**Hand-over after the visit to the coastal survey group**

They map beaches and shallow seabed for harbour boards. Their profiles have a gap between the last dry step and the depth where the boat floats. They want a tracked underwater seabed crawler that drives off the beach, through the surf and along the bottom. With their sister stations, we plan on 20 a year.

- Depth 80 m, IP68. Sea 0 to 30 °C, air to 35 °C, storage −20 to 60 °C, sand everywhere.
- Carries 91 kg of instruments. Their frames take M8 screws from above on a 50 mm grid, 200 by 300 mm, and need 24 V, 250 W and Ethernet.
- Also carries a forward camera and light, obstacle sonar, heading sensor, their 84 mm diameter acoustic modem, and a satellite antenna at least 1.2 m above the ground.
- Live pictures ashore from water up to 10 m deep. Any line to the surface may be snatched with 700 N, the antenna pushed sideways with 250 N.
- 2.5 km/h on firm sand. Turns on the spot. Climbs and holds a 20 degree slipway, laden.
- Mean ground pressure, laden, at most 5 kPa. Straddles a rock 200 mm high and 250 mm wide.
- 48 V, 2,175 W at rated load, 6 h a charge. Charges overnight with every sealed housing shut.
- 177 kg ready to dive. Without its upper gear it stands on a 1,350 mm square trailer bed. It splits on the beach, without tools, into loads of at most 90 kg for four people.
- A wader in gloves can stop it with one pull.
- Their workshop has hand tools and a pillar drill, and wants to change wearing parts itself.
- It should sell at 85,000 euros, so materials, bought parts and outside work must stay under 40,000.

We are a small marine equipment builder with machining, sheet metal, welding and assembly. Foundries, plastics and rubber moulders, forges, extruders, coaters and electronics houses all supply us.

**Design reasoning**

### What surf, sand and slipway ask

80 m of sea is 0.80 MPa; I size for 1.0 MPa. My mass estimate is 202 kg, over the 177 asked, so I use the heavier figure: 293 kg laden, 2,874 N.

With belts running at 153 mm radius, each side needs:

- 20 degree slope: 2,874 × sin 20° × 0.153 / 2 = 75 N m.
- Soft sand, taking 0.2 of the weight as drag: another 44 N m.
- Turning on the spot, friction 0.6: 0.6 × 2,874 × 0.864 / 4 = 372 N m of scrub. Over the 838 mm gauge that is 444 N, or 68 N m.

### Three sections, two belts

| Choice | Taken | Loses | Why |
|---|---|---|---|
| Body | Two pontoons and a pinned bridge | One hull | 202 kg cannot become 90 kg loads |
| Belt width | 381 mm | 305 mm | 2,874 / (2 × 305 × 864) = 5.5 kPa |
| Motor | Lengthwise, right-angle reducer | Across, in line | 252 mm between sprockets, less a 154 mm motor, leaves 98 for reducer, bearings and seals |
| Batteries | One in each pontoon | One in the bridge | Of 125 mm under the deck, the electronics case and lid take 108 |
| Live link | Float on a 15 m tether | Cable to the beach | A cable lies in the breakers and grows with distance |
| Cases | Milled plate | Castings | Patterns and porosity tests for 20 to 40 a year, and the sealing faces still need milling |

### A belt their own workshop can change

The cost aim picks a snowmobile track: standard 381 mm width and 64 mm pitch, moulded to 42 pitches. A belt of our own would need its own mould. Forty-two pitches round fifteen-tooth sprockets give an 864 mm wheelbase. Open wheels let sand through.

The idler moves 40 mm back to free the belt and 12 forward as it stretches, by two jack screws. In reverse at peak torque the upper run carries 260 / 0.153 = 1.7 kN, so the idler axle sees 3.4 kN.

Polyethylene slides carry the belt. The farthest screw is 380 mm from the fixed one. Over 40 K the strip moves 2.4 mm (­against its rail), so the other holes are slots with 3.5 mm either way.

### A drive that stays dry

The motor gives 2.4 N m at 3,000 rpm. Through 80:1 at 85 per cent that is 163 N m, rated 160, against 119 for slope and soft sand together, before the belt's friction on its slides. Peak is 260. The spring-applied brake holds 2.5 × 80 = 200 N m against 75.

The reducer rides on the shaft. Two rubber bushes, 133 mm off its axis, share 260 / 0.133 = 2.0 kN, so the shaft has only two rigid seats, its 6007 bearings. If one sprocket takes the whole 1.7 kN and all the torque, the 30 mm shaft sees 47 MPa bending and 49 MPa shear, 97 MPa combined. That is about half the yield of 316, but the sharp step there, the keyways and fatigue are still to be worked out.

Each shaft end has two 10 bar seals on a replaceable chromed sleeve, and a V-ring against sand. Two dowels align the case halves' bearing bores. The cover's far hole is a slot, so the dowels' spacing cannot bind it.

Rated input is 48 × 19 = 912 W and the motor's shaft power 754 W, so 158 W is lost before the reducer and 113 W in it. Two gap pads pass about 5.8 W/K. If all of the heat leaves through them, the gearmotor runs 47 K above the case, to be tested.

### Flat walls under 1.0 MPa

The worst wall is the electronics case's 12 mm top over a 180 by 433 mm room: 0.66 × 1.0 × (180/12)² = 149 MPa with its edges free to turn. 6061-T6 yields above 240. It bows in by up to 1.1 mm, so the electronics tray stands on 1.5 mm ledges. The battery cells do the same.

### Hook, pin, plug

Each bridge leg drops over a stud, then a 16 mm pin with an R-clip locks it. Four pins and two power plugs join the three sections. The pontoon's upper ears are ramped by 6.5 mm a face, to steer a section set down askew.

### Deck, mast and float

The deck is 6.35 mm plate with 35 pressed M8 nuts. With 893 N at mid-span, 111 N m over 1,697 mm³ gives 65 MPa. That is strong enough, but with hinged edges the bare plate would sag 5 mm, and its middle nuts, 2.6 mm above the electronics case, would rest on it. So a 12.7 by 25.4 mm bar of 6061-T6 is screwed under it along each side. Plate and bars together have 6,508 + 2 × 17,343 = 41,194 mm⁴ and sag 5 × 6,508 / 41,194 = 0.8 mm; between the bars the plate sags another 0.5. A 10 mm plate would sag as little, but adds 2 kg where the bars add 0.8.

250 N on the antenna, 821 mm above the mast's upper bolt, makes 205 N m. Through the bolt hole the tube keeps about 1,600 mm³: 128 MPa.

The float stays on the surface. Its 5 mm wall is not meant for depth, so beyond the tether's reach it stays ashore. A lanyard takes the tether's pull to an eye bolt on the mast socket, off the plugs.

### What each family is made of

| Pieces | Material | Process and what it asks |
|---|---|---|
| Bulkheads, side plates, cross frames, deck | 6061-T6 | Laser-cut flat; most are then drilled and tapped |
| Drive, battery and electronics cases | 6061-T6 | Milled from plate; 12 mm room corners |
| Lamp, camera and heading housings, bearing caps, hubs | 6061-T6 | Turned |
| Mast; its fittings | 6061-T6 | Drawn tube, sawn; milled |
| Shafts, axles, pins | 316 | Turned; drive journals ground |
| Seal sleeves | 316 | Ground, hard-chromed |
| Sprockets, idlers, runners, slides | HDPE | Routed or sawn |
| Nose | 5052-H32 | Laser-cut, bent, welded |
| Float; lid | HDPE; acetal | Rotomoulded with 1.5 degree draft; turned |
| Stop key | Rubber | Moulded round its magnet |
| Interface board | FR4 | Etched |

Most aluminium is hard anodised. Five zinc anodes sit on bare seats. Motors, reducers, cells, other electronics, sensors, connectors and seals are bought.

### Leads and the stop

Each 48 V, 40 Ah pack feeds its own drive by a short lead, and the bridge by a second, fused at 15 A. That second lead also carries data and the stop loop. Pulling the magnet key opens both loops, the contactors drop out and the brakes close. An unplugged or cut bridge lead does the same to its own pack and drive. If the other drive ran on, the crawler would swing round its braked belt into people beside it. So the two motor controllers share one CAN line through the bridge, and each keeps telling the other that it is running. One that hears nothing for 0.1 s, or hears that the other has braked for a fault or heat, stops its belt, closes its brake and waits for a new start command. At 2.8 km/h its belt runs 78 mm in that time; the whole swing is to be tested.

### Assembly and service

Gearmotor, controller and leak probe are wired in the open drive case before its cover closes. Caps, sleeves and seals follow, then hubs and sprockets. The frame is built round the drive. The battery slides in sideways behind a bar, and the belt goes on last. The electronics case opens from below, with the deck in place.

### Check against the brief

| Target | Verdict |
|---|---|
| 80 m, IP68 | Plain walls met at 1.0 MPa: 149 of 240 MPa. Not shown for the battery lid: M4 holes go 8.9 mm into its 12 mm wall near the middle, at up to 127 MPa before their notch, so work that out or thicken it there; seals to be pressure-tested, and the bought antenna, radio beacon and connectors with them |
| 0 to 35 °C, stored at −20 to 60 °C | Not shown: check the makers' limits for cells, seals and electronics |
| 91 kg on the M8 grid | Strength met: 65 of 240 MPa. On its two bars the deck sags 0.8 + 0.5 = 1.3 mm, half of the 2.6 mm between its middle nuts and the electronics case, to be tested. The grid's front left corner has only about 50 mm of height, under the camera's plug: do your frames clear it, or must the camera move? |
| 250 W, 24 V, Ethernet | Met on catalogue figures: 250 + 93 own = 343 of 350 W, and the switch's last port; if the warm converter falls short in test, it must be larger |
| Camera, light, sonar, heading sensor, modem | All in the model; the modem's arms are bored to 84 mm |
| Antenna 1.2 m up | Met: 1.36 m |
| 250 N on antenna | Tube's net section met, 128 of 240 MPa; its bolt hole's notch to be worked out; twist of the deck's rear overhang to be tested |
| Live link at 10 m, 700 N snatch | To be tested, in a current |
| 2.5 km/h | Not shown under load: 49 rpm × 0.96 m × 0.06 = 2.8 km/h is the top speed, and the rated 3,000 rpm gives 2.2. Compare the motor's torque at 3,470 rpm, for 2.5 km/h, with the drag; near an empty pack to be tested |
| 20 degree slipway, turning | Torque met: slides at friction 0.3 add 66 N m, so a hard slipway asks 141 and turning 134 of 160 N m. Soft sand on the slope asks 185, within the 260 peak only; sanded slides to be tested; brake 200 against 75; grip on wet weed to be tested |
| 5 kPa | Met: 4.4 kPa |
| Rock 200 × 250 mm | Met: 247 mm at the lowest drain; the legs reach down to 104 mm, but beside the belts, and stand 317 mm apart at 200 mm up |
| 2,175 W rated | Just reached: 2 × 912 + 350 = 2,174 W, before the converter's own loss; short peaks exceed it |
| 6 h | To be tested: 3,840 Wh allows 640 W on average. At the rated 2,174 W it lasts 1.8 h: must the 6 h hold there too? That would take 13 kWh of cells. |
| Overnight charge | Met: 40 Ah at 10 A, about 4 h plus taper, through a socket in each hatch |
| 177 kg | Missed: 202 kg estimated, mostly pressure walls and side plates, so 25 kg must come off. These walls and plates weigh about 60 kg in that estimate, and a tenth off every thickness saves only 6 and puts 149 / 0.9² = 184 MPa on the worst wall, so the cases need a lighter shape too; if some stays, can you accept it, with each load under 90 kg? |
| Trailer | Met: 1,220 × 1,221 mm; taking the mast off needs a hex key |
| Tool-free split, 90 kg | Met on estimate: pontoons 78 kg, bridge with mast 45 |
| One-pull stop | Designed for about 25 N, to be tested |
| Wearing parts | To be tried: the screws suit hand tools, but seals and bushes are pressed in |
| Cost | Not costed: materials, bought parts and outside work must be priced against the 40,000 euros before release. The standard belt pattern, flat laser-cut plates and lack of casting patterns serve it |

One more weak spot: on a hot beach the drive case cannot shed its rated loss for long, so the controller cuts the current from 100 °C in the winding. On a slope the crawler could roll back once the torque fell below 75 N m a side. So when the cut leaves 90 N m, or 90 / (80 × 0.85) = 1.3 N m at the motor, the controller closes the brake before it lets the torque go, and the other drive follows. The crawler then stands on its brakes until the winding has cooled to 80 °C and a new start command reaches both drives, so that neither belt starts alone.

The model that follows does not have the lighter cases and side plates yet, and they hold up its release. Any weight still over 177 kg and the 6 h wait for your answers.

design.py (build123d, millimetres) builds the pieces and their assembly, and ends with product, the parts list, where each made piece names the folder of its shop programs. Part 1 of 4:

FILE: design.py
"""Amphibious tracked seabed crawler: two track pontoons, a pinned bridge with its sensors, and a mast with a radio float."""
import math
from collections import defaultdict

from build123d import *


# Stock and threads
SHEET, SKIN, DECK_T, PLATE, BAR, SLAB = 3.04, 4.76, 6.35, 12.7, 19.05, 25.4
END_T, WASHER_T = 15.88, 1.6  # the end bulkheads carry the drive and the bridge
SMALL_PORT, LARGE_PORT = 11.11, 15.88  # 7/16-20 and 5/8-18 UNF, for wet-mate bulkhead connectors
PORT_SHANK = {SMALL_PORT: 12.7, LARGE_PORT: 10}  # seven turns or more; the sea presses them home
THREAD_PITCH = {3: 0.5, 4: 0.7, 5: 0.8, 6: 1, 8: 1.25, 10: 1.5, 12: 1.75, SMALL_PORT: 1.27, LARGE_PORT: 1.41}
CLEAR = {3: 3.4, 4: 4.5, 5: 5.5, 6: 6.6, 8: 9, 10: 11}
SLEEVE = {6: 8.1, 8: 12.1}  # holes in wheels, slides and runners take a steel sleeve that carries the screw's preload
DOWEL_FIT = 0.02  # a dowel's holes are reamed this much tight, or free
CORD, GROOVE_W, GROOVE_DEPTH = 3, 4, 2.3  # O-rings between machined faces, squeezed 23 per cent

# Belt and wheels. In a pontoon, u runs outward from the belt's middle and w up from the axles.
BELT_W, PITCH, ROWS, TEETH = 381, 64, 42, 15
CARCASS, LUG_H, TREAD_RIBS = 6, 22, 6
WINDOW_U, WINDOW_W, BAR_L = 111, 26, 24
GUIDE_U, GUIDE_W, GUIDE_H = 138.5, 22, 18  # the inner drive lugs
FIRST_ROW = 0.75 * PITCH
LUG_ROWS = [((72, 165), (111, 134)), ((0, 165), (88, 111, 134)), ((52, 165), ())]  # u of the chevrons, u of the single blocks
GAUGE = 838
CORD_R = TEETH * PITCH / (2 * math.pi)
WHEELBASE = (ROWS - TEETH) * PITCH / 2
WHEEL_R = CORD_R - CARCASS / 2
AXLE_Z = CORD_R + CARCASS / 2 + LUG_H
AXLE_Y = WHEELBASE / 2
IDLER_W, SPOKES = 31.75, 5

# Pontoon frame
FRAME_U, SIDE_R = 161, 128
OUTSIDE_U = FRAME_U + SKIN
FRONT_Y, MIDDLE_Y, REAR_Y = -233, 36, 233
END_FACE, CUT_PLAY = REAR_Y + END_T / 2, 0.6  # the play between cut plates, on each side
BULKHEAD_YS = (FRONT_Y, MIDDLE_Y, REAR_Y)
RAIL_SEAT = WHEEL_R - PLATE - BAR
RAIL_FROM, RAIL_TO, SLIDE_RAMP, SLIDE_SINK, SLIDE_SCREWS = -292, 330, 30, 11, (-265, -85, 115, 300)
SLIDE_SINK_D, SLIDE_FIXED, SLIDE_SLOT = 13, SLIDE_SCREWS[2], 7  # one round hole holds a slide, and slots let it grow and shrink on its rail
OUTER_SCREWS, INNER_SCREWS = (55, -55), (45, -95)
RIB_W, RIB_H, TIE_D, TIE_W = 22.225, 220, 15.875, 97
TIE_U = OUTSIDE_U + RIB_W / 2
RUNNER_L, RUNNER_SCREW_U, RUNNER_RAMP = 320, 80, (20, 4)  # the ramp's length and drop
HATCH_PLAY = (1.5, 3)  # beside the battery, and over and under it: the sill lies above the ends of the runners' ramps
PIN_X, PIN_Z, PIN_D, PIN_EYE = 205, 274, 16, 20
PIN_L, PIN_HOLE_AT, PIN_WAIST, R_CLIP_D, R_CLIP_L, LANYARD_HOLE = 42, 30.9, 15, 3.2, 60, (198, 172)
EAR_NOSE, EAR_RAMP = 36, (24, 6.5)  # a pin's ear reaches this far past the pin, and its ramps steer it between the cross frames
STUD_X, STUD_Z, STUD_D, STUD_EYE = 232, 125, 12, 18
GROMMET_AT, CLIP_AT = (203, 0), (74, -13)  # y, w on the inner side plate

# Tensioner
TAKE_UP, STRETCH = 40, 12  # the idler goes back to change the belt, and forward as it stretches
TONGUE_L, TONGUE_H, BLOCK_L, BLOCK_T, BLOCK_U = 40, 36, 56, 19, OUTSIDE_U + 0.4
AXLE_D, BUSH_D, AXLE_END_U, BUSH_OD, BUSH_FLANGE = 28.575, 25, 147, 28, 1.5
JOURNAL_D = BUSH_D - 0.25  # pressing in, cold and swelling close a bush by 0.15
STAY_W, STAY_HALF, STAY_SCREW_U, STAY_NOSE, STAY_BAR = -23, 75, 55, 20, 26  # the stay under the axle takes the idlers' side loads
BIG_DOWEL, SMALL_DOWEL, GUIDE_SEAT = (12, 35), (6, 20), 19.5  # ISO 2338; the depth of the guide dowel in the axle
JACK_U, JACK_LUG_Y, JACK_LUG_H, JACK_LUG_SCREW, JACK_L = 179, -348, 22.225, 18, 90  # a ring spanner passes between screw and side plate
THRUST_U = IDLER_W / 2 + BUSH_FLANGE + 0.4

# Pressure cases: a room, a wall, and a bolted flange with an O-ring
WALL, SEAM, FLOOR, ROOM_R = 10, 25, 12, 12
FLANGE_T, COVER_FLANGE_T, BOLT_LINE, GROOVE_LINE = 12, 10, 18, 6
LEDGE_H = 1.5  # the sea bows a floor inward, so the cells and the tray stand clear of it on ledges

# Drive. Its own x runs aft from the rear axle, y is w and z is u.
DRIVE_ROOM, DRIVE_MID, DRIVE_DEPTH, DRIVE_BOLTS = (418, 114), -152, 70, (5, 1)
SEAM_DOWELS = [(x, k * (DRIVE_ROOM[1] / 2 + BOLT_LINE)) for x, k in ((-10, 1), (-300, -1))]  # they bring the two bearing bores in line
DOWEL_SLOT = 2  # the cover is located on the dowel by the bearing and only clocked by the far one, whose slot is this much longer than wide
MOUNT_X, MOUNT_U, MOUNT_W = END_FACE - AXLE_Y, 45, 88
REDUCER_W, REDUCER_HALF, REDUCER_FLOAT, MOTOR_X, RATIO = 110, 49, 1, -150, 80
TORQUE_X, TORQUE_BUSH, ADAPTER_W, ADAPTER_L = -133, (22, 18), 90, 34  # the reducer rides on the shaft, and two rubber bushes hold its torque
PLINTH_X, PLINTH_Z, PLINTH_SIZE = -189, -ADAPTER_W / 2 - REDUCER_FLOAT, (142, 36)  # it carries the torque dowel and the gap pad
GAP_PAD_X, GAP_PAD_SIZE = -202, (80, 36, 4)  # on the motor's flats
MOTOR_W, MOTOR_L, MOTOR_PILOT, MOTOR_BOLTS = 86, 154, 73, 69.6  # 86 mm servo flange
DRIVER_X, DRIVER_SIZE = -340, (92, 40, 26)
DRIVE_PORT_X, DRIVE_VENT_W, DRIVE_ANODE_W = -304, 36, -38
CAP_SPIGOT, CAP_D, CAP_PCD, CAP_T, CAP_NOSE_D, CAP_NOSE_U = 76, 118, 100, 10, 63, 86
BEARING_D, BEARING_OD, BEARING_W, BEARING_U = 35, 62, 14, 52  # 6007
JOURNAL_FIT, END_FLOAT = BEARING_D + 0.01, 0.15  # k5; the end float keeps the caps from preloading the bearings
SEAL_D, SEAL_OD, SEAL_W, SEAL_U = 40, 55, 7, 71
SLEEVE_U, SLEEVE_CORD, SLEEVE_GLAND = BEARING_U + BEARING_W, 2, (33.2, 2.7)  # the O-ring between sleeve and shaft is squeezed 20 per cent
V_RING_D, V_RING_W = 70, 9  # V-ring VA 70, as fitted
SHAFT_MID_D, SHAFT_D, HUB_U, SHAFT_END_U = 40, 30, 90, 146
HUB_D, HUB_FLANGE_D, HUB_FLANGE_T, HUB_PCD, HUB_BOLTS = 56, 120, 14, 96, 5
HUB_KEY, REDUCER_KEY = (8, 7, 45, 4), (12, 8, 70, 5)  # DIN 6885: width, height, length, depth in the shaft
KEY_U, KEYWAY = (HUB_U + SHAFT_END_U) / 2, 3.3

# Battery. Its own x is u, y is y and z is w.
BATTERY_ROOM, BATTERY_DEPTH, BATTERY_LID_DEPTH, BATTERY_BOLTS = (279.5, 203), 92, 58, (4, 2)
BATTERY_U, BATTERY_Y = BATTERY_ROOM[0] / 2 + SEAM - FRAME_U, (FRONT_Y + END_T / 2 + MIDDLE_Y - PLATE / 2) / 2
BATTERY_HALF = (BATTERY_DEPTH + BATTERY_LID_DEPTH) / 2
BATTERY_SEAM_W = BATTERY_DEPTH - BATTERY_HALF
BATTERY_PORT_Y, BATTERY_PORT_Z = 58, 30
CELL_BLOCK, CELL_BOLTS, CELL_SPAN = (276, 194, 76), (266, 150), 252
CELL_SEAT = FLOOR + LEDGE_H - BATTERY_DEPTH
BMS_AT, BMS_SIZE, CONTACTOR_AT, CONTACTOR_SIZE = (50, 0), (140, 90, 18), (-65, 0), (70, 44, 34)
LOCK_W = BATTERY_SEAM_W - 1
HANDLE_CENTRES, HANDLE_H, HANDLE_FOOT, HANDLE_Z, BATTERY_ANODE_Z = 117, 28, 6, -45, 34
PAD_H, ANODE_D, PROBE_SIZE = 8, 44, (24, 10, 3)  # a pad thickens a wall where a blind thread goes into it

# Bridge
DECK_Z, DECK_W, DECK_FRONT, DECK_REAR = 381, 305, -340, 392
UNDER_DECK = DECK_Z - DECK_T
BRIDGE_HALF = END_FACE + CUT_PLAY
FRAME_Y, FRAME_FACE, BELLY_Z = BRIDGE_HALF + PLATE / 2, BRIDGE_HALF + PLATE, 255
DECK_SCREWS, DECK_GRID, DECK_SLOT = (-135, -95, 95, 135), 50, (15, 352, 110, 34)  # M8 payload grid
DECK_NUT_HOLE, DECK_NUT_D, DECK_NUT_L = 10.5, 14, 8  # closed stainless nuts, pressed in from below
DECK_BAR_X, DECK_BAR_L, DECK_BAR_YS = 118, 440, (-205, -25, 25, 205)  # a bar under each side keeps the laden deck off the electronics case
LEAD_X, LEAD_D, LAMP_CLIP_YS, CAMERA_CLIP_YS = 141, 8, (-60, 60, 180), (70, 180)  # the leads are clipped down beside the grid
BRACKET_X, BRACKET_ZS = 118, (290, 336)
BRAIN_ROOM, BRAIN_DEPTH, BRAIN_Z, BRAIN_BOLTS = (2 * (BRIDGE_HALF - SEAM), 180), 95, 269, (6, 2)  # the electronics case opens downward
BRAIN_MOUNT_X, BRAIN_MOUNT_ZS, BRAIN_ANODE = 86, (294, 346), (80, 322)
UPPER_PORT, LOWER_PORT = 328, 294
REAR_PORTS = {"lamp": (-16, UPPER_PORT), "camera": (19, UPPER_PORT), "modem": (54, UPPER_PORT), "key": (-52, UPPER_PORT),
              "antenna": (-16, LOWER_PORT), "beacon": (19, LOWER_PORT), "tether": (-52, LOWER_PORT)}
FRONT_PORTS = {"compass": (19, LOWER_PORT), "sonar": (54, UPPER_PORT)}
SIDE_PORT, BRAIN_VALVE, DEPTH_PORT = (-60, 314), (54, LOWER_PORT), (-52, LOWER_PORT)
PAYLOAD_PORT = (80, SIDE_PORT[1])  # y, z in the left wall
KEY_AT, KEY_D, KEY_DEPTH, KEY_SQUEEZE, KEY_EYE_Z, KEY_EYE_R = (-122, 362), 20, 16, 0.3, 42, 15  # on the deck's rear corner
HOLDER_D, HOLDER_H, HOLDER_PCD = 50, KEY_DEPTH + PORT_SHANK[SMALL_PORT], 36
TRAY_Z, TRAY_SPAN = BRAIN_Z + BRAIN_DEPTH - FLOOR - LEDGE_H, 150
TRAY_SCREWS = [(x, y) for x in (-80, 80) for y in (-200, -45, 120)]
UNITS = {"Gyro": (-172, (105, 58, 33)), "Converter": (-95, (130, 66, 20)), "Computer": (14, (160, 96, 36)), "Network switch": (100, (120, 48, 22))}  # y, size
BOARD_AT, BOARD_SIZE, BOARD_HOLES, SPACER_H = (0, 173), (110, 74, 1.6), (102, 66), 8
BOARD_PLUGS = {"supply": (-34, -29), "left loop": (-10, -29), "right loop": (4, -29), "host": (30, -29), "leak": (38, -14), "key": (34, 4)}

# Nose and sensors
NOSE_Y, NOSE_W, NOSE_BASE_W, NOSE_SLOPE, NOSE_Z, NOSE_LIP = -580, 140, 300, 19, 250, 24
NOSE_RUN = (DECK_FRONT - NOSE_Y) / math.cos(math.radians(NOSE_SLOPE))
NOSE_TOP_Z = UNDER_DECK - NOSE_RUN * math.sin(math.radians(NOSE_SLOPE))
BEND_R = 4
NOSE_SCREWS = [(x, -327) for x in (-125, -60, 60, 125)]
SONAR_Y, SONAR_D, SONAR_H = -425, 114, 70
SONAR_SCREWS, SONAR_DECK_SCREWS = [(x, -392) for x in (-14, 14)], [(x, -307) for x in (2, 28)]
PORT_T, PORT_LAP, BEZEL_T = 10, 8, 16
LAMP_AT, LAMP_BORE, LAMP_BODY_D, LAMP_L, LAMP_WELL, LAMP_PCD = (-101, -322, 433), 58, 76, 46, 14, 52  # the middle of its back
LAMP_POCKET = (32, 14)  # for the slack of the lamp's lead
POST_X, POST_W, POST_H, POST_ZS, POST_FEET = -53, 31.75, 70, (416, 441), 16
CAMERA_AT, CAMERA_BORE, CAMERA_D, CAMERA_L, CAMERA_CAP_T = (104, -356, 439), 64, 92, 194, 14  # the middle of its mouth
CAMERA_PCD, SADDLE_YS, SADDLE_FEET, BAND_T, PINCH_X, PINCH_TOP = 79, (-303, -222), 70, 3, -55, 30
SLIT_Z, SLIT_W = 19, 3.4
COMPASS_AT, COMPASS_D, COMPASS_BORE, COMPASS_H, COMPASS_BASE_T, COMPASS_PCD, COMPASS_PORT = (-24, -243), 101, 80, 86, 10, 90.5, 29

# Mast
MAST_X, MAST_Y, MAST_D, MAST_WALL, MAST_FOOT, MAST_TOP = BRACKET_X, 350, 31.75, 6.35, 406, 1320
SOCKET_W, SOCKET_L, SOCKET_H, SOCKET_FLOOR, SOCKET_SCREWS, MAST_PLAY = 52, 56, 150, 14, (-14, 6), 0.3
KNOB_Z, MAST_BOLT_Z = 425, 518
MAST_LEAD_D, TIE_ZS, LOW_TIE_Z = 5, (1150, 950), 752  # the antenna's lead is tied to the outside of the mast
SPIGOT_D, SPIGOT_L = MAST_D - 2 * MAST_WALL - 0.3, 28  # the antenna's foot in the mast
KNEE_END, TETHER_CLIP, CLIP_REACH = MAST_Y + SOCKET_L / 2, (20, 384), 13
ANCHOR_Z, EYE_BOLT_H, EYE_BOLT_R = 405, 18, 14  # the eye that takes the tether's pull
CLAMP_W, CLAMP_BOLTS, CLAMP_GAP, CLAMP_CAP_L = 64, 48, 1, 25
ARM_ZS, SHELF_Z, HANGER_Z = (648, 804), 676, 1262
COLLAR_D, COLLAR_H, COLLAR_SCREW = 52, 12, (20.5, 8)
MODEM_X, MODEM_D, MODEM_Z, MODEM_L, ARM_WING = 87, 84, 595, 282, (34, 58)
BEACON_X, BEACON_SIZE, BEACON_SCREWS = 104, (136, 92, 70), 80
FLOAT_AT, FLOAT_R, FLOAT_WALL, FLOAT_BAND_Z, FLOAT_BAND_H = (17, 540, 1005), 175, 5, -55, 28
LID_D, LID_T, LID_PCD, LID_PORT, STEM_D, EYE_HALF = 136, 14, 120, 33, 20, 23
LID_BOSS_H, STEM_THREAD, RADIO_STUD, LANYARD_Z, RIVET_D = 56, 26, 16, 12, 7
WELL_D, WELL_DEPTH, WELL_OPENING, DRAFT = 92, 22, 76, 1.5  # the moulded well that the lid's plug seals in
LID_PLUG_L, LID_CORD, LID_GROOVE, LID_GROOVE_W, LID_GROOVE_Z = 18, 5, 84.4, 6.3, -11  # a thick O-ring, squeezed 24 per cent
RADIO_D, RADIO_L, WHIP_L = 42, 130, 189
FINGER_Y, FINGER_W, FINGER_L, STRAP_AT, STRAP_W, STRAP_R, STRAP_T = 328, 12, 104, (50, 285, 1165), 38, 27, 2.5
TETHER_D, BEAD_D, BEAD_L, GRIP_D, BEAD, GRIP = 8, 42, 56, 11, "Bead", "Grip end"
# The tether's turns as they hang, each from the strap and back to it, and where each one lies in the strap (y, z)
COIL = [
    [(257, 277, 945, BEAD), (236, 277, 1066), (154, 286, 1177)],
    [(-47, 242, 1089, BEAD), (-106, 228, 958), (-100, 235, 880), (-59, 255, 843, BEAD), (53, 271, 876), (135, 272, 990), (127, 268, 1118)],
    [(-27, 275, 1091), (-85, 279, 975, BEAD), (-100, 279, 848), (-19, 279, 806), (107, 277, 888), (159, 269, 1036), (128, 255, 1149)],
    [(-4, 268, 1071), (-24, 260, 969, BEAD), (-20, 247, 907), (33, 239, 867, BEAD), (126, 246, 894), (184, 256, 1012, BEAD), (151, 257, 1138)],
    [(-31, 279, 1116), (-86, 248, 981), (-105, 241, 856), (-91, 238, 767, BEAD), (51, 233, 800), (196, 231, 918), (255, 243, 1024), (263, 262, 1122, BEAD), (167, 276, 1217)],
    [(-6, 250, 1077), (-55, 228, 918), (-61, 214, 751), (-1, 207, 631), (77, 202, 712), (116, 202, 820, BEAD), (183, 217, 982), (163, 259, 1144)],
    [(4, 286, 1084), (-44, 289, 932), (-69, 281, 777), (-13, 268, 720), (93, 256, 801), (216, 250, 903, BEAD), (238, 261, 1018), (157, 292, 1157)],
    [(-81, 314, 1142), (-180, 317, 1010), (-206, 318, 901), (-171, 316, 822, BEAD), (-35, 301, 815), (132, 288, 900), (205, 291, 1041), (138, 292, 1201)],
    [(22, 302, 1049), (9, 297, 925), (76, 288, 889), (146, 280, 992), (141, 277, 1102)],
    [(-29, 314, 1108), (-94, 313, 1011), (-48, 293, 846), (-3, 283, 735), (90, 293, 839), (149, 304, 977), (171, 310, 1098, BEAD), (117, 308, 1186)],
    [(-55, 291, 1132), (-113, 300, 1037), (-133, 304, 927, BEAD), (-124, 290, 736), (-45, 281, 673), (82, 275, 675), (152, 273, 825), (215, 277, 975), (164, 285, 1137)],
    [(-45, 295, 1123), (-113, 278, 985), (-130, 261, 771), (-70, 252, 637), (79, 245, 593), (207, 241, 652), (268, 240, 776), (245, 248, 971), (174, 270, 1159)],
]
# From its clip the tether hangs in a bight, so that the grip's lanyard comes taut first whichever way the float pulls
TETHER_RISE = [(TETHER_CLIP[0] - CLIP_REACH, TETHER_CLIP[1] + CLIP_REACH, UNDER_DECK - TETHER_D / 2 - 2), (100, 396, 305), (190, 368, 420, GRIP), (241, 350, 524), (268, 346, 605, GRIP), (268, 305, 780)]
TETHER_END, INLINE_AT, INLINE_WAY = [(-30, 325, 1120), (-80, 345, 1050), (-125, 335, 1075)], (-64, 300, 1158), (55, 0, 80)
BUNDLE = [(7, 0), (-19, 7), (-19, -7), (-3, 6), (-10, 17), (-10, -17), (20, 0), (3, 20), (-4, -6), (3, -20), (15, 13), (15, -13)]

UP, DOWN, CORNER = (Align.CENTER, Align.CENTER, Align.MIN), (Align.CENTER, Align.CENTER, Align.MAX), (Align.MIN, Align.MIN)
X, Y, Z = Vector(1, 0, 0), Vector(0, 1, 0), Vector(0, 0, 1)
BOTH = (1, -1)


def at(origin, z=Z, x=None):
    """The place whose z axis points along z."""
    return Location(Plane(origin, z_dir=z) if x is None else Plane(origin, x_dir=x, z_dir=z))


def ring(pcd, count, start=0):
    return [(pcd / 2 * math.cos(a), pcd / 2 * math.sin(a)) for a in (math.radians(start + 360 * k / count) for k in range(count))]


def corners(length, width):
    return [(i * length / 2, j * width / 2) for i in BOTH for j in BOTH]


def level(points, z, way=Z):
    return [at((x, y, z), way) for x, y in points]


def drilled(places, d, depth):
    with Locations(*places):
        Cylinder(d / 2, depth, align=DOWN, mode=Mode.SUBTRACT)


def tap_drill(size):
    return round(size - THREAD_PITCH[size], 1)


def tapped(places, size, depth):
    """Blind threads, with the tap drill two pitches deeper."""
    drilled(places, size, depth)
    drilled(places, tap_drill(size), depth + 2 * THREAD_PITCH[size])


def countersunk(places, depth):
    """For ISO 10642 M6."""
    with Locations(*places):
        CounterSinkHole(CLEAR[6] / 2, 6.8, depth, 90)


def turned(*profile):
    """Revolves (diameter, z) corners about z."""
    with BuildSketch(Plane.XZ) as section:
        Polygon(*[(d / 2, z) for d, z in profile], align=None)
    revolve(section.sketch, Axis.Z)


def face_groove(mean_d, z):
    with BuildSketch(Plane.XY.offset(z)) as groove:
        Circle((mean_d + GROOVE_W) / 2)
        Circle((mean_d - GROOVE_W) / 2, mode=Mode.SUBTRACT)
    extrude(groove.sketch, -GROOVE_DEPTH, mode=Mode.SUBTRACT)


def piston(bore, z):
    """The corners of an O-ring groove that begins at z on a spigot for this bore."""
    root = bore - 2 * GROOVE_DEPTH
    return [(bore - 0.06, z), (root, z), (root, z + GROOVE_W), (bore - 0.06, z + GROOVE_W)]


# ---------------------------------------------------------------- Belt and wheels

def along_belt(s):
    """The place s along the belt's cords from the top of the rear wheel: x across, y back along the belt, z outward."""
    lower, s = divmod(s, ROWS * PITCH / 2)
    if s <= WHEELBASE:
        return Rot(180 * lower, 0, 0) * Pos(0, AXLE_Y - s, CORD_R)
    return Rot(180 * lower, 0, 0) * Pos(0, -AXLE_Y, 0) * Rot(math.degrees((s - WHEELBASE) / CORD_R), 0, 0) * Pos(0, 0, CORD_R)


ROW_PLACES = [along_belt(FIRST_ROW + k * PITCH) for k in range(ROWS)]


def belt_row(chevrons, blocks):
    with BuildPart() as row:
        with BuildSketch(Plane.YZ):  # the ridge over the cross rod
            Polygon((-6, 1), (6, 1), (6, 5), (3, 7.5), (-3, 7.5), (-6, 5), align=None)
        extrude(amount=BELT_W / 2, both=True)
        with Locations(*[(k * WINDOW_U, 0, 0.75) for k in BOTH]):  # the bars between the windows
            Box(WINDOW_W + 2, BAR_L, 4.5)
        with BuildSketch(Plane.XY.offset(1.5)):
            for u in {k * u for u in chevrons for k in BOTH}:
                with Locations(Location((u - 14, 0), -25), Location((u + 14, 0), 25)):
                    Rectangle(21, 13)
            if blocks:
                with Locations(*[(k * u, 0) for u in blocks for k in BOTH if k * u not in chevrons]):
                    Rectangle(15, 11)
        extrude(amount=CARCASS / 2 + LUG_H - 1.5, taper=8)
        with BuildSketch(Plane.XY.offset(-2)):
            with Locations(*[(k * GUIDE_U, 0) for k in BOTH]):
                Rectangle(GUIDE_W, GUIDE_W)
        extrude(amount=-GUIDE_H - 1, taper=12)
    return row.part


def make_belt():
    """A snowmobile track as it lies round its wheels."""
    rows = [belt_row(*pattern) for pattern in LUG_ROWS]
    steps = [(14 + 36 * k / (2 * TREAD_RIBS), CARCASS / 2 + 0.8 * (k % 2)) for k in range(2 * TREAD_RIBS + 1)]
    tread = [(along_belt(FIRST_ROW + k * PITCH + s) * Pos(0, 0, h)).position for k in range(ROWS) for s, h in steps]
    with BuildSketch() as side:
        Polygon(*[(p.Y, p.Z) for p in tread], align=None)
        SlotCenterToCenter(WHEELBASE, 2 * WHEEL_R, mode=Mode.SUBTRACT)
    near, far = WINDOW_U - WINDOW_W / 2, WINDOW_U + WINDOW_W / 2
    with BuildPart() as belt:
        for start, end in ((-BELT_W / 2, -far), (-near, near), (far, BELT_W / 2)):
            extrude(Plane.YZ.offset(start) * side.sketch, end - start, dir=X, clean=False)
        add([place * rows[k % len(rows)] for k, place in enumerate(ROW_PLACES)], clean=False)
    return belt.part


def make_belt_clip():
    with BuildPart() as clip:
        with BuildSketch(Plane.YZ):
            with Locations((0, 0.75)):
                RectangleRounded(BAR_L + 3, 7.5, 1.5)
                Rectangle(BAR_L, 4.5, mode=Mode.SUBTRACT)
            with Locations((0, 4)):
                Rectangle(13, 4, mode=Mode.SUBTRACT)
        extrude(amount=WINDOW_W / 2 - 0.5, both=True)
    return clip.part


def spoke_windows(inner_r, outer_r):
    """Open wheels let the sand through."""
    with BuildSketch() as windows:
        Circle(outer_r)
        Circle(inner_r, mode=Mode.SUBTRACT)
        with PolarLocations(outer_r / 2, SPOKES):
            Rectangle(outer_r + 10, 26, mode=Mode.SUBTRACT)
        fillet(windows.vertices(), 12)
    return windows.sketch


def make_sprocket():
    with BuildPart() as sprocket:
        with BuildSketch() as outline:
            Circle(WHEEL_R)
            with PolarLocations(0, TEETH, start_angle=180 / TEETH):
                Polygon((WHEEL_R - 21, -9), (WHEEL_R + 5, -14.5), (WHEEL_R + 5, 14.5), (WHEEL_R - 21, 9), align=None, mode=Mode.SUBTRACT)
            fillet([v for v in outline.vertices() if math.hypot(v.X, v.Y) < WHEEL_R - 5], 5)
            add(spoke_windows(64, 110), mode=Mode.SUBTRACT)
            Circle(HUB_D / 2 + 0.1, mode=Mode.SUBTRACT)
            with Locations(*ring(HUB_PCD, HUB_BOLTS)):
                Circle(SLEEVE[8] / 2, mode=Mode.SUBTRACT)
        extrude(amount=SLAB)
    return sprocket.part


def make_idler():
    with BuildPart() as idler:
        with BuildSketch():
            Circle(WHEEL_R)
            add(spoke_windows(45, 126), mode=Mode.SUBTRACT)
            Circle((BUSH_OD - 0.1) / 2, mode=Mode.SUBTRACT)  # tight on the bushes, whose flanges are shut in on the axle
        extrude(amount=IDLER_W / 2, both=True)
    return idler.part


def make_idler_bush():
    with BuildPart() as bush:
        turned((BUSH_D, -15), (BUSH_OD - 1, -15), (BUSH_OD, -14), (BUSH_OD, 0), (35, 0), (35, BUSH_FLANGE), (BUSH_D, BUSH_FLANGE))
    return bush.part


def make_idler_axle():
    """x points down, at the stay."""
    shoulder = WINDOW_U - THRUST_U
    half = [(0, AXLE_END_U), (JOURNAL_D - 2, AXLE_END_U), (JOURNAL_D, AXLE_END_U - 1), (JOURNAL_D, shoulder), (AXLE_D, shoulder)]
    with BuildPart() as axle:
        turned(*[(d, -z) for d, z in half], *half[::-1])
        tapped([at((0, 0, k * AXLE_END_U), k * Z) for k in BOTH], 10, 22)
        drilled([at((AXLE_D / 2, 0, 0), X)], BIG_DOWEL[0] - DOWEL_FIT, GUIDE_SEAT)
    return axle.part


def make_idler_stay():
    """It stands out from the front bulkhead, and the axle's dowel runs in its slot. x is u and y is y."""
    with BuildPart() as stay:
        with BuildSketch() as outline:
            half = [(STAY_HALF, -END_FACE), (STAY_HALF, -END_FACE - 30), (STAY_NOSE, -AXLE_Y - STRETCH - STAY_NOSE)]
            Polygon(*[(-u, y) for u, y in half], *half[::-1], align=None)
            window = [(48, -END_FACE - 30), (20, -END_FACE - 128)]
            Polygon(*[(-u, y) for u, y in window], *window[::-1], align=None, mode=Mode.SUBTRACT)
            fillet([v for v in outline.vertices() if v.Y < -END_FACE - 1], 10)
            with Locations((0, (TAKE_UP - STRETCH) / 2 - AXLE_Y)):
                SlotCenterToCenter(TAKE_UP + STRETCH + 2, BIG_DOWEL[0] + 0.4, rotation=90, mode=Mode.SUBTRACT)
        extrude(amount=PLATE / 2, both=True)
        tapped([at((k * STAY_SCREW_U, -END_FACE, 0), Y) for k in BOTH], 8, 22)
    return stay.part


def make_tension_block():
    """Its flange rides on the outside of the side plate, at z = 0, and its tongue in the slot."""
    reach = BLOCK_U - WINDOW_U - THRUST_U
    with BuildPart() as block:
        with BuildSketch():
            RectangleRounded(BLOCK_L, BLOCK_L, 6)
        extrude(amount=BLOCK_T)
        with BuildSketch():
            RectangleRounded(TONGUE_L, TONGUE_H, 5)
        extrude(amount=-reach)
        drilled([at((0, 0, -reach), -Z)], JOURNAL_D + 0.05, AXLE_END_U - WINDOW_U - THRUST_U)
        drilled([Pos(0, 0, BLOCK_T)], CLEAR[10], 50)
        drilled([Pos(0, 0, BLOCK_T)], 18, 11)
    return block.part


def make_jack_lug():
    with BuildPart() as lug:
        Box(SLAB, 50.8, JACK_LUG_H, align=UP)
        drilled([at((SLAB / 2, 0, JACK_U - OUTSIDE_U), X)], 10, SLAB)
        tapped(level([(0, k * JACK_LUG_SCREW) for k in BOTH], 0, -Z), 8, 14)
    return lug.part


# ---------------------------------------------------------------- Pontoon frame

PIN_UW, STUD_UW = (PIN_X - GAUGE / 2, PIN_Z - AXLE_Z), (STUD_X - GAUGE / 2, STUD_Z - AXLE_Z)
RUNNER_HOLES = [(i * RUNNER_SCREW_U, w) for i in BOTH for w in (BATTERY_HALF + PLATE / 2 + 1, -BATTERY_HALF - PLATE / 2)]
EARS = [(PIN_UW, PIN_EYE - 1, EAR_NOSE), (STUD_UW, STUD_EYE, STUD_EYE)]  # centre, half height, reach past the centre


def bulkhead(t, openings, screws, size, ears=()):
    """A cross plate of the pontoon, x along u and y along w, with holes of this size for what is screwed to its face."""
    with BuildPart() as plate:
        with BuildSketch():
            RectangleRounded(2 * FRAME_U, 2 * RAIL_SEAT, 2)
            for (u, w), r, reach in ears:
                with Locations((u - reach, w)):
                    SlotOverall(reach - u, 2 * r, align=(Align.MIN, Align.CENTER))
            add(openings, mode=Mode.SUBTRACT)
        extrude(amount=t / 2, both=True)
        tapped([at((i * WINDOW_U, j * RAIL_SEAT, 0), j * Y) for i in BOTH for j in BOTH], 6, 15)
        tapped([at((FRAME_U, w, 0), X) for w in OUTER_SCREWS] + [at((-FRAME_U, w, 0), -X) for w in INNER_SCREWS], 6, 17)
        drilled(level(screws, t / 2), size, t)
        if ears:
            tip, (run, drop) = PIN_UW[0] - EAR_NOSE, EAR_RAMP
            with BuildSketch(Plane.XZ.offset(-PIN_UW[1])) as ramps:
                Polygon((tip, t / 2), (tip, t / 2 - drop), (tip + run, t / 2), align=None)
                mirror(about=Plane.XZ)
            extrude(ramps.sketch, PIN_EYE, dir=Y, both=True, mode=Mode.SUBTRACT)
            drilled(level([PIN_UW], t / 2), PIN_D, t)
            drilled(level([STUD_UW], t / 2), 10, t)
    return plate.part


def bulkhead_windows(bar=0):
    """Two windows, which a bar for the idlers' stay may cross."""
    with BuildSketch() as windows:
        with Locations(*[(k * 73, 0) for k in BOTH]):
            Rectangle(120, 128)
        if bar:
            with Locations((0, STAY_W)):
                Rectangle(2 * FRAME_U, bar, mode=Mode.SUBTRACT)
        fillet(windows.vertices(), 12 if bar else 18)
    return windows.sketch


STAY_SCREWS = [(k * STAY_SCREW_U, STAY_W) for k in BOTH]


def make_front_bulkhead():
    with BuildPart() as plate:
        add(bulkhead(END_T, bulkhead_windows(STAY_BAR), RUNNER_HOLES, 6, EARS))
        drilled(level(STAY_SCREWS, END_T / 2), CLEAR[8], END_T)
    return plate.part


def make_middle_bulkhead():
    return bulkhead(PLATE, bulkhead_windows(), RUNNER_HOLES, 6)


def make_rear_bulkhead():
    """It goes on over the drive's case, flange and socket."""
    with BuildSketch() as openings:
        RectangleRounded(2 * (DRIVE_DEPTH + CUT_PLAY), 154, 2)
        RectangleRounded(42, 185, 2)
        with Locations((-DRIVE_DEPTH, 0)):
            Rectangle(60, 30)
        with Locations(*[(k * 110, 0) for k in BOTH]):
            RectangleRounded(46, 150, 18)
    return bulkhead(END_T, openings.sketch, corners(2 * MOUNT_U, 2 * MOUNT_W), CLEAR[10], EARS)


def side_plate(screws, openings):
    """x along y, y along w."""
    with BuildPart() as plate:
        with BuildSketch():
            SlotCenterToCenter(WHEELBASE, 2 * SIDE_R)
            with Locations(((TAKE_UP - STRETCH) / 2 - AXLE_Y, 0)):
                RectangleRounded(TONGUE_L + TAKE_UP + STRETCH, TONGUE_H + CUT_PLAY, 4, mode=Mode.SUBTRACT)
            add(openings, mode=Mode.SUBTRACT)
            for d, points in ((CLEAR[6], [(y, w) for y in BULKHEAD_YS for w in screws]), (CLEAR[8], [(JACK_LUG_Y, k * JACK_LUG_SCREW) for k in BOTH]), (44, [(AXLE_Y, 0)])):
                with Locations(*points):
                    Circle(d / 2, mode=Mode.SUBTRACT)
        extrude(amount=SKIN / 2, both=True)
    return plate.part


def make_outer_side_plate():
    with BuildSketch() as hatch:  # the battery's way out
        with Locations((BATTERY_Y, 0)):
            RectangleRounded(BATTERY_ROOM[1] + 2 * (WALL + HATCH_PLAY[0]), 2 * (BATTERY_HALF + HATCH_PLAY[1]), 2)
        with Locations((BATTERY_Y, BATTERY_SEAM_W + 2)):
            RectangleRounded(BATTERY_ROOM[1] + 2 * (SEAM + HATCH_PLAY[0]), 32 + 2 * HATCH_PLAY[1], 2)
    return side_plate(OUTER_SCREWS, hatch.sketch)


def make_inner_side_plate():
    with BuildSketch() as openings:
        for (_, w), r, _ in EARS:
            with Locations((FRONT_Y, w), (REAR_Y, w)):
                Rectangle(END_T + 2 * CUT_PLAY, 2 * (r + CUT_PLAY))
        with Locations((BATTERY_Y, BATTERY_SEAM_W + BATTERY_PORT_Z + 2)):  # for the battery's connectors
            RectangleRounded(2 * BATTERY_PORT_Y + 50, 46, 12)
        with Locations((AXLE_Y + DRIVE_PORT_X, 0)):  # a hand's way to the drive's plug, vent and anode
            RectangleRounded(80, 112, 14)
        for d, point in ((35, GROMMET_AT), (5, CLIP_AT)):
            with Locations(point):
                Circle(d / 2)
    return side_plate(INNER_SCREWS, openings.sketch)


def make_rail():
    with BuildPart() as rail:
        with Locations(((RAIL_FROM + RAIL_TO) / 2, 0)):
            Box(RAIL_TO - RAIL_FROM, SLAB, PLATE, align=UP)
        countersunk([Pos(y, 0, PLATE) for y in BULKHEAD_YS], PLATE)
        drilled([Pos(y, 0, PLATE) for y in SLIDE_SCREWS], 6, PLATE)
    return rail.part


def make_slide():
    """The wear strip that the belt's clips run on."""
    ramp = BAR * math.tan(math.radians(SLIDE_RAMP))
    with BuildPart() as slide:
        with BuildSketch(Plane.XZ):
            Polygon((RAIL_FROM, 0), (RAIL_TO, 0), (RAIL_TO - ramp, BAR), (RAIL_FROM + ramp, BAR), align=None)
        extrude(amount=IDLER_W / 2, both=True)
        for d, depth in ((SLEEVE[6], BAR), (SLIDE_SINK_D, SLIDE_SINK)):
            drilled([Pos(SLIDE_FIXED, 0, BAR)], d, depth)
            with BuildSketch(Plane.XY.offset(BAR)):
                with Locations(*[(y, 0) for y in SLIDE_SCREWS if y != SLIDE_FIXED]):
                    SlotCenterToCenter(SLIDE_SLOT, d)
            extrude(amount=-depth, mode=Mode.SUBTRACT)
    return slide.part


def rib(rod_hole):
    """An upright guard outside the side plate."""
    with BuildPart() as bar:
        Box(RIB_W, RIB_H, PLATE)
        drilled([at((RIB_W / 2, w, 0), X) for w in OUTER_SCREWS], CLEAR[6], RIB_W)
        drilled([Pos(0, k * TIE_W, PLATE / 2) for k in BOTH], rod_hole, PLATE)
        drilled([Pos(0, LOCK_W, PLATE / 2)], CLEAR[8], PLATE)
    return bar.part


def make_end_rib():
    return rib(CLEAR[8])


def make_middle_rib():
    return rib(16)


def rod(length):
    with BuildPart() as bar:
        Cylinder(TIE_D / 2, length)
        tapped([at((0, 0, k * length / 2), k * Z) for k in BOTH], 8, 16)
    return bar.part


def make_tie_rod():
    return rod(REAR_Y - FRONT_Y - PLATE)


def make_lock_rod():
    """It bars the battery's way out."""
    return rod(MIDDLE_Y - FRONT_Y - PLATE)


def make_battery_runner():
    """Its ramps lift the pack off the hatch's sill; it is the same either way up."""
    run, drop = RUNNER_RAMP
    with BuildPart() as runner:
        with BuildSketch():
            half = [(RUNNER_L / 2 - run, -PLATE / 2), (RUNNER_L / 2, drop - PLATE / 2), (RUNNER_L / 2, PLATE / 2 - drop), (RUNNER_L / 2 - run, PLATE / 2)]
            Polygon(*half, *[(-x, -y) for x, y in half], align=None)
        extrude(amount=IDLER_W)
        drilled([Pos(k * RUNNER_SCREW_U, 0, IDLER_W) for k in BOTH], SLEEVE[6], IDLER_W)
    return runner.part


# ---------------------------------------------------------------- Pressure cases

def seam_bolts(room, counts, middle=0):
    """Bolts along the sides and across the ends of a case's flange."""
    (length, width), (along, across) = room, counts
    sides = [(middle + (length - 30) * (k / (along - 1) - 0.5), j * (width / 2 + BOLT_LINE)) for k in range(along) for j in BOTH]
    return sides + [(middle + i * (length / 2 + BOLT_LINE), width * 0.7 * ((k + 0.5) / across - 0.5)) for k in range(across) for i in BOTH]


def round_room(room, out, middle=0):
    """The outline at this distance from a case's room."""
    with BuildSketch() as outline:
        with Locations((middle, 0)):
            RectangleRounded(room[0] + 2 * out, room[1] + 2 * out, ROOM_R + out)
    return outline.sketch


def padded(outline, wall, pads):
    """A case's outline with pads on the wall that this place's x axis points out of: each is (its middle along the wall, its width)."""
    with BuildSketch() as body:
        add(outline)
        for middle, width in pads:
            half = [(0, width / 2 + PAD_H), (PAD_H, width / 2)]
            with Locations(wall * Pos(0, middle)):
                Polygon(*[(x, -y) for x, y in half], *half[::-1], align=None)
        roots = [(wall * Pos(0, middle + k * (width / 2 + PAD_H))).position for middle, width in pads for k in BOTH]
        fillet([body.vertices().sort_by_distance(root)[0] for root in roots], WALL)
    return body.sketch


def tub(room, depth, bolts, grooved, middle=0, body=None):
    """One half of a case, below its seam at z = 0. The grooved half takes the O-ring and the threads."""
    extrude(body or round_room(room, WALL, middle), -depth)
    extrude(round_room(room, SEAM, middle), -(FLANGE_T if grooved else COVER_FLANGE_T))
    extrude(round_room(room, 0, middle), FLOOR - depth, mode=Mode.SUBTRACT)
    if grooved:
        groove = round_room(room, GROOVE_LINE + GROOVE_W / 2, middle) - round_room(room, GROOVE_LINE - GROOVE_W / 2, middle)
        extrude(groove, -GROOVE_DEPTH, dir=Z, mode=Mode.SUBTRACT)
        tapped(level(seam_bolts(room, bolts, middle), 0), 6, 15)
    else:
        drilled(level(seam_bolts(room, bolts, middle), 0), CLEAR[6], COVER_FLANGE_T)


def ledges(room, depth, span):
    """On a case's floor, on either side of a clear span of this length and width."""
    extrude(Pos(0, 0, FLOOR - depth) * (round_room(room, 0) - round_room(span, 0)), LEDGE_H, dir=Z)


def make_case_ring(room, middle=0):
    """The O-ring of a case, as it lies in its groove."""
    with BuildPart() as cord:
        with BuildSketch(Plane.YZ.offset(middle)):
            with Locations((room[1] / 2 + GROOVE_LINE, 0)):
                Circle(CORD / 2)
        sweep(path=round_room(room, GROOVE_LINE, middle).wire())
    return cord.part


def unit_holes(size, centre=(0, 0)):
    return [(centre[0] + x, centre[1] + y) for x, y in corners(size[0] - 9, size[1] - 12)]


def make_unit(size, fins=0):
    """A bought electronic unit on a base with two ears."""
    length, width, height = size
    with BuildPart() as unit:
        with BuildSketch():
            RectangleRounded(length, width, 3)
        extrude(amount=4)
        with BuildSketch():
            RectangleRounded(length - 19, width, 2)
        extrude(amount=height)
        if fins:
            with Locations((0, 0, height)):
                with GridLocations(0, 6, 1, fins):
                    Box(length - 70, 3, 8, mode=Mode.SUBTRACT)
        drilled(level(unit_holes(size), 4), CLEAR[4], 4)
    return unit.part


# ---------------------------------------------------------------- Track drive

CHEEK = REDUCER_HALF + REDUCER_FLOAT
COVER_DOWELS = [(x, -y) for x, y in SEAM_DOWELS]


def dowel_slot():
    """Round the cover's far dowel, pointing at the near one."""
    near, far = map(Vector, COVER_DOWELS)
    with BuildSketch() as slot:
        SlotCenterPoint(far, far + (near - far).normalized() * DOWEL_SLOT / 2, SMALL_DOWEL[0] + DOWEL_FIT)
    return slot.sketch


def drive_half(grooved):
    with BuildSketch() as body:
        add(round_room(DRIVE_ROOM, WALL, DRIVE_MID))
        with Locations((MOUNT_X, 0)):  # the lugs that stand on the rear bulkhead
            Rectangle(30, 2 * MOUNT_W + 24, align=(Align.MIN, Align.CENTER))
        fillet([v for v in body.vertices() if MOUNT_X - 1 < v.X < MOUNT_X + 31 and abs(v.Y) < MOUNT_W], 10)
    with BuildSketch() as lugs:
        add(round_room(DRIVE_ROOM, SEAM, DRIVE_MID))
        with Locations((MOUNT_X, 0)):
            Rectangle(30, 2 * MOUNT_W + 24, align=(Align.MIN, Align.CENTER))
        fillet([v for v in lugs.vertices() if MOUNT_X - 1 < v.X < MOUNT_X + 31 and abs(v.Y) < MOUNT_W], 10)
    tail = (DRIVE_ROOM[0] - REDUCER_W - 12, DRIVE_ROOM[1])
    with BuildPart() as half:
        extrude(lugs.sketch, -(FLANGE_T if grooved else COVER_FLANGE_T))
        tub(DRIVE_ROOM, DRIVE_DEPTH, DRIVE_BOLTS, grooved, DRIVE_MID, body.sketch)
        pad = round_room(DRIVE_ROOM, 0, DRIVE_MID) - round_room(tail, 0, DRIVE_MID - (DRIVE_ROOM[0] - tail[0]) / 2)
        extrude(Pos(0, 0, -CHEEK) * pad, -10, dir=Z)  # the wall is thicker round the bearing
        drilled([Pos(0, 0, -CHEEK)], CAP_SPIGOT, DRIVE_DEPTH)
        with Locations((0, 0, -DRIVE_DEPTH)):  # lead-in for the cap's O-ring
            Cone(CAP_SPIGOT / 2 + 1, CAP_SPIGOT / 2, 1, align=UP, mode=Mode.SUBTRACT)
        with BuildSketch(Plane.XY.offset(PLINTH_Z)):
            with Locations((PLINTH_X, 0)):
                SlotOverall(*PLINTH_SIZE)
        extrude(amount=FLOOR - DRIVE_DEPTH - PLINTH_Z)
        drilled([Pos(TORQUE_X, 0, PLINTH_Z)], BIG_DOWEL[0] - DOWEL_FIT, BIG_DOWEL[1] - TORQUE_BUSH[1] - REDUCER_FLOAT)
        tapped(level(ring(CAP_PCD, 6), -DRIVE_DEPTH, -Z), 6, 12)
        tapped([at((MOUNT_X, k * MOUNT_W, -MOUNT_U), -X) for k in BOTH], 10, 20)
        if grooved:
            drilled(level(SEAM_DOWELS, 0), SMALL_DOWEL[0] - DOWEL_FIT, FLANGE_T)
            drilled([at((DRIVE_PORT_X, 0, -DRIVE_DEPTH), -Z)], LARGE_PORT, FLOOR)
            drilled([at((DRIVE_PORT_X, DRIVE_VENT_W, -DRIVE_DEPTH), -Z)], SMALL_PORT, FLOOR)
            tapped([at((DRIVE_PORT_X, DRIVE_ANODE_W, -DRIVE_DEPTH), -Z)], 6, 7.5)
            tapped(level([(DRIVER_X + x, y) for y, x in unit_holes(DRIVER_SIZE)], FLOOR - DRIVE_DEPTH), 4, 7.5)
        else:
            drilled(level(COVER_DOWELS[:1], 0), SMALL_DOWEL[0] + DOWEL_FIT, COVER_FLANGE_T)
            extrude(dowel_slot(), -COVER_FLANGE_T, dir=Z, mode=Mode.SUBTRACT)
    return half.part


def make_drive_case():
    return drive_half(True)


def make_drive_cover():
    return drive_half(False)


def make_reducer_case():
    """Shaft-mounted right-angle reducer: a bevel head round the hollow output, two planet stages, and the motor's adapter with the torque bushes' seats."""
    with BuildPart() as case:
        with BuildSketch():
            RectangleRounded(REDUCER_W, REDUCER_W, ROOM_R)
        extrude(amount=REDUCER_HALF, both=True)
        with BuildSketch(Plane.YZ.offset(MOTOR_X + ADAPTER_L)):
            Circle(47)
        extrude(amount=-MOTOR_X - ADAPTER_L - 50)
        with BuildSketch(Plane.YZ.offset(MOTOR_X)):
            RectangleRounded(ADAPTER_W, ADAPTER_W, 6)
        extrude(amount=ADAPTER_L)
        Cylinder(27.55, 2 * REDUCER_HALF, mode=Mode.SUBTRACT)
        Cylinder(46.5, 30, mode=Mode.SUBTRACT)
        mouth, seats = at((MOTOR_X, 0, 0), -X), [at((TORQUE_X, 0, k * ADAPTER_W / 2), k * Z) for k in BOTH]
        drilled([mouth], MOTOR_PILOT + 0.05, 3)
        drilled([mouth], 28.1, -MOTOR_X)
        drilled([Pos(38, 0, 0) * mouth], 70.6, 44.4)
        drilled(seats, *TORQUE_BUSH)
        drilled(seats, BIG_DOWEL[0] + 4, TORQUE_BUSH[1] + 3)
        drilled([at((MOTOR_X, y, z), -X) for y, z in corners(MOTOR_BOLTS, MOTOR_BOLTS)], 6, 18)
    return case.part


def make_torque_bush():
    """Its rubber is drawn free."""
    (d, length), bore = TORQUE_BUSH, BIG_DOWEL[0]
    with BuildPart() as bush:
        turned((bore, -length), (d - 1, -length), (d + 0.1, 1 - length), (d + 0.1, 0), (bore + 2, 0), (bore, -1))
    return bush.part


def make_gap_pad():
    """It takes the gearmotor's heat to the case and leaves it afloat. It is drawn free, and the motor squeezes it by a quarter."""
    with BuildPart() as pad:
        Box(*GAP_PAD_SIZE, align=UP)
    return pad.part


def make_reducer_output():
    with BuildPart() as output:
        half = [(SHAFT_MID_D + 0.02, REDUCER_HALF), (55, REDUCER_HALF), (55, 14.9), (92, 14.9)]
        turned(*[(d, -z) for d, z in half], *half[::-1])
        Box(SHAFT_MID_D / 2 + KEYWAY, REDUCER_KEY[0], 2 * REDUCER_HALF, align=(Align.MIN, Align.CENTER, Align.CENTER), mode=Mode.SUBTRACT)
    return output.part


def flatted(d, length):
    """A round with one flat, from z = 0."""
    with BuildSketch() as section:
        Circle(d / 2)
        with Locations((d / 2, 0)):
            Rectangle(3, d, mode=Mode.SUBTRACT)
    return extrude(section.sketch, length, mode=Mode.PRIVATE)


def make_reducer_input():
    """From the motor flange, along z: the coupling, the planet stages and the bevel pinion."""
    with BuildPart() as pinion:
        turned((0, 4), (28, 4), (28, 38.2), (70, 38.2), (70, 82.2), (28, 82.2), (28, 103.7), (0, 103.7))
        add(flatted(14.02, 33), mode=Mode.SUBTRACT)
    return pinion.part

def make_motor():
    """Brushless servo with holding brake and encoder: its flange at z = 0, its shaft along z."""
    with BuildPart() as motor:
        with BuildSketch():
            RectangleRounded(MOTOR_W, MOTOR_W, 5)
        extrude(amount=-10)
        with BuildSketch(Plane.XY.offset(-10)) as stack:
            Rectangle(MOTOR_W, MOTOR_W)
            chamfer(stack.vertices(), 25)
        extrude(amount=-84)
        Cylinder(40, MOTOR_L - 22, align=DOWN)  # the brake
        Cylinder(38, MOTOR_L, align=DOWN)
        Cylinder(MOTOR_PILOT / 2, 2, align=UP)
        drilled([Pos(0, 0, 2)], 17.1, MOTOR_L - 4)
        drilled([Pos(0, 0, -19.8)], 47, 64.4)
        drilled([Pos(0, 0, -99.8)], 57, 6.4)
        drilled([Pos(0, 0, -135.8)], 41, 4.4)
        drilled(level(corners(MOTOR_BOLTS, MOTOR_BOLTS), 0), CLEAR[6], 10)
    return motor.part


def make_motor_rotor():
    """Shaft, magnets, brake disc and encoder disc."""
    with BuildPart() as rotor:
        turned((0, 2), (17, 2), (17, -20), (46, -20), (46, -84), (17, -84), (17, -100), (56, -100), (56, -106), (17, -106),
               (17, -136), (40, -136), (40, -140), (17, -140), (17, -146), (0, -146))
        add(flatted(14, 32))
    return rotor.part


def keyway(d, key, z):
    with BuildSketch(Plane((d / 2, 0, z), x_dir=Z, z_dir=X)) as slot:
        SlotOverall(key[2], key[0])
    extrude(slot.sketch, -key[3], mode=Mode.SUBTRACT)


def make_drive_shaft():
    """Each bearing's seat is a step of its own, so that its ring is pressed over nothing else."""
    end, step = SHAFT_D - 0.02, SLEEVE_U - 0.5
    half = [(0, SHAFT_END_U), (end - 2, SHAFT_END_U), (end, SHAFT_END_U - 1), (end, step), (BEARING_D - 1, step),
            (JOURNAL_FIT, step - 1), (JOURNAL_FIT, BEARING_U), (SHAFT_MID_D - 1, BEARING_U), (SHAFT_MID_D, BEARING_U - 0.5)]
    with BuildPart() as shaft:
        turned(*[(d, -z) for d, z in half], *half[::-1])
        keyway(SHAFT_MID_D, REDUCER_KEY, 0)
        for k in BOTH:
            keyway(SHAFT_D, HUB_KEY, k * KEY_U)
        tapped([at((0, 0, k * SHAFT_END_U), k * Z) for k in BOTH], 12, 25)
    return shaft.part


def make_seal_sleeve():
    """The hard track of both seals. z is u; the hub's screw clamps it against the bearing, and it is changed with the hub off."""
    gland, depth = SLEEVE_GLAND
    with BuildPart() as sleeve:
        turned((SHAFT_D + 1, SLEEVE_U), (SEAL_D - 1, SLEEVE_U), (SEAL_D, SLEEVE_U + 0.5), (SEAL_D, HUB_U - 2), (SEAL_D - 1.4, HUB_U),
               (gland, HUB_U), (gland, HUB_U - depth), (SHAFT_D, HUB_U - depth), (SHAFT_D, SLEEVE_U + 0.5))
    return sleeve.part


def make_key(size):
    with BuildPart() as key:
        with BuildSketch():
            SlotOverall(size[2], size[0])
        extrude(amount=size[1])
    return key.part


def make_bearing_cap():
    """z is u. It slips over the bearing, whose load stands still on this ring; the two seals go in from the outside, with grease between them."""
    seat = BEARING_U + BEARING_W + END_FLOAT
    with BuildPart() as cap:
        turned((BEARING_OD + 1, BEARING_U), (CAP_SPIGOT - 2.06, BEARING_U), (CAP_SPIGOT - 0.06, BEARING_U + 1), *piston(CAP_SPIGOT, 60),
               (CAP_SPIGOT - 0.06, DRIVE_DEPTH), (CAP_D, DRIVE_DEPTH), (CAP_D, DRIVE_DEPTH + CAP_T), (CAP_NOSE_D, DRIVE_DEPTH + CAP_T),
               (CAP_NOSE_D, CAP_NOSE_U), (SEAL_OD + 1, CAP_NOSE_U), (SEAL_OD, CAP_NOSE_U - 0.5), (SEAL_OD, SEAL_U), (SEAL_D + 2, SEAL_U),
               (SEAL_D + 2, seat + 1.5), (55, seat + 1.5), (55, seat), (BEARING_OD + 0.02, seat), (BEARING_OD + 0.02, BEARING_U + 0.5))
        drilled(level(ring(CAP_PCD, 6), DRIVE_DEPTH + CAP_T), CLEAR[6], CAP_T)
    return cap.part


def bearing_ring(bore, outside, track):
    with BuildPart() as race:
        with BuildSketch(Plane.XZ) as section:
            with Locations((bore / 2, 0)):
                Rectangle((outside - bore) / 2, BEARING_W, align=CORNER)
            chamfer(section.vertices(), 0.5)
            with Locations((24.25, BEARING_W / 2)):
                Circle(4 + 0.05 * track, mode=Mode.SUBTRACT if track else Mode.ADD)
        revolve(axis=Axis.Z)
    return race.part


def make_bearing_inner_ring():
    return bearing_ring(BEARING_D, 44, True)


def make_bearing_outer_ring():
    return bearing_ring(44.1, BEARING_OD, False)


def make_shaft_seal():
    """Its open side, at z = SEAL_W, faces the sea. The rubber jacket and the lip are drawn free."""
    with BuildPart() as seal:
        turned((SEAL_OD - 1, 0), (SEAL_OD + 0.3, 0.7), (SEAL_OD + 0.3, SEAL_W - 0.7), (SEAL_OD - 1, SEAL_W), (SEAL_OD - 4.5, SEAL_W), (SEAL_OD - 4.5, 2), (SEAL_D + 4.2, 2),
               (SEAL_D + 5, 6.6), (SEAL_D + 3.2, 6.6), (SEAL_D - 0.6, 5), (SEAL_D + 3, 2), (SEAL_D + 3, 0))
    return seal.part


def make_v_ring():
    """It turns with the hub, and its lip sweeps the cap's face, at z = 0. Bore and lip are drawn free."""
    with BuildPart() as seal:
        turned((V_RING_D - 0.6, 2.2), (V_RING_D + 11, -0.3), (V_RING_D + 12, 0.8), (V_RING_D + 4, 4), (V_RING_D + 12, 4.8), (V_RING_D + 6, V_RING_W), (V_RING_D - 0.6, V_RING_W))
    return seal.part


SPROCKET_U = GUIDE_U - SLAB / 2


def make_hub():
    """z is u. Its skirt overlaps the cap's nose, and carries the V-ring that keeps sand from the seals."""
    end, skirt, back = SHAFT_END_U + 1, DRIVE_DEPTH + CAP_T + 1.5, DRIVE_DEPTH + CAP_T + V_RING_W
    with BuildPart() as hub:
        turned((SHAFT_D + 1, HUB_U), (CAP_NOSE_D + 1, HUB_U), (CAP_NOSE_D + 1, skirt), (V_RING_D - 1, skirt), (V_RING_D, skirt + 0.5), (V_RING_D, back), (76, back),
               (76, SPROCKET_U - HUB_FLANGE_T), (HUB_FLANGE_D, SPROCKET_U - HUB_FLANGE_T), (HUB_FLANGE_D, SPROCKET_U), (HUB_D, SPROCKET_U),
               (HUB_D, end - 1), (HUB_D - 2, end), (SHAFT_D, end), (SHAFT_D, HUB_U + 0.5))
        with Locations((0, 0, HUB_U)):
            Box(SHAFT_D / 2 + KEYWAY, HUB_KEY[0], end - HUB_U, align=(Align.MIN, Align.CENTER, Align.MIN), mode=Mode.SUBTRACT)
        drilled(level(ring(HUB_PCD, HUB_BOLTS), SPROCKET_U), 8, HUB_FLANGE_T)
    return hub.part


# ---------------------------------------------------------------- Battery

BATTERY_END = BATTERY_ROOM[0] / 2 + WALL
HANDLE_FEET = [at((BATTERY_END + PAD_H, k * HANDLE_CENTRES / 2, HANDLE_Z), X) for k in BOTH]
BATTERY_ANODE = at((BATTERY_END + PAD_H, 0, -BATTERY_ANODE_Z), X)
BATTERY_VALVE = at((-BATTERY_END, 0, -BATTERY_PORT_Z), -X)


def make_battery_case():
    body = padded(round_room(BATTERY_ROOM, WALL), Pos(BATTERY_END, 0), [(k * HANDLE_CENTRES / 2, 24) for k in BOTH])
    with BuildPart() as case:
        tub(BATTERY_ROOM, BATTERY_DEPTH, BATTERY_BOLTS, True, body=body)
        ledges(BATTERY_ROOM, BATTERY_DEPTH, (CELL_SPAN, BATTERY_ROOM[1]))
        tapped(level(corners(*CELL_BOLTS), CELL_SEAT), 4, 7.5)
        tapped(HANDLE_FEET, 6, 12)
    return case.part


def make_battery_lid():
    """It is drawn as it is milled, and goes on upside down."""
    body = padded(round_room(BATTERY_ROOM, WALL), Pos(BATTERY_END, 0), [(0, ANODE_D)])
    with BuildPart() as lid:
        tub(BATTERY_ROOM, BATTERY_LID_DEPTH, BATTERY_BOLTS, False, body=body)
        tapped(level(unit_holes(BMS_SIZE, BMS_AT) + unit_holes(CONTACTOR_SIZE, CONTACTOR_AT), FLOOR - BATTERY_LID_DEPTH), 4, 7.5)
        drilled([at((-BATTERY_END, k * BATTERY_PORT_Y, -BATTERY_PORT_Z), -X) for k in BOTH], LARGE_PORT, WALL)
        drilled([at((BATTERY_END, -BATTERY_PORT_Y, -BATTERY_PORT_Z), X)], LARGE_PORT, WALL)  # for the charger, on the side of the hatch
        drilled([BATTERY_VALVE], SMALL_PORT, WALL)
        tapped([BATTERY_ANODE], 6, 12)
    return lid.part
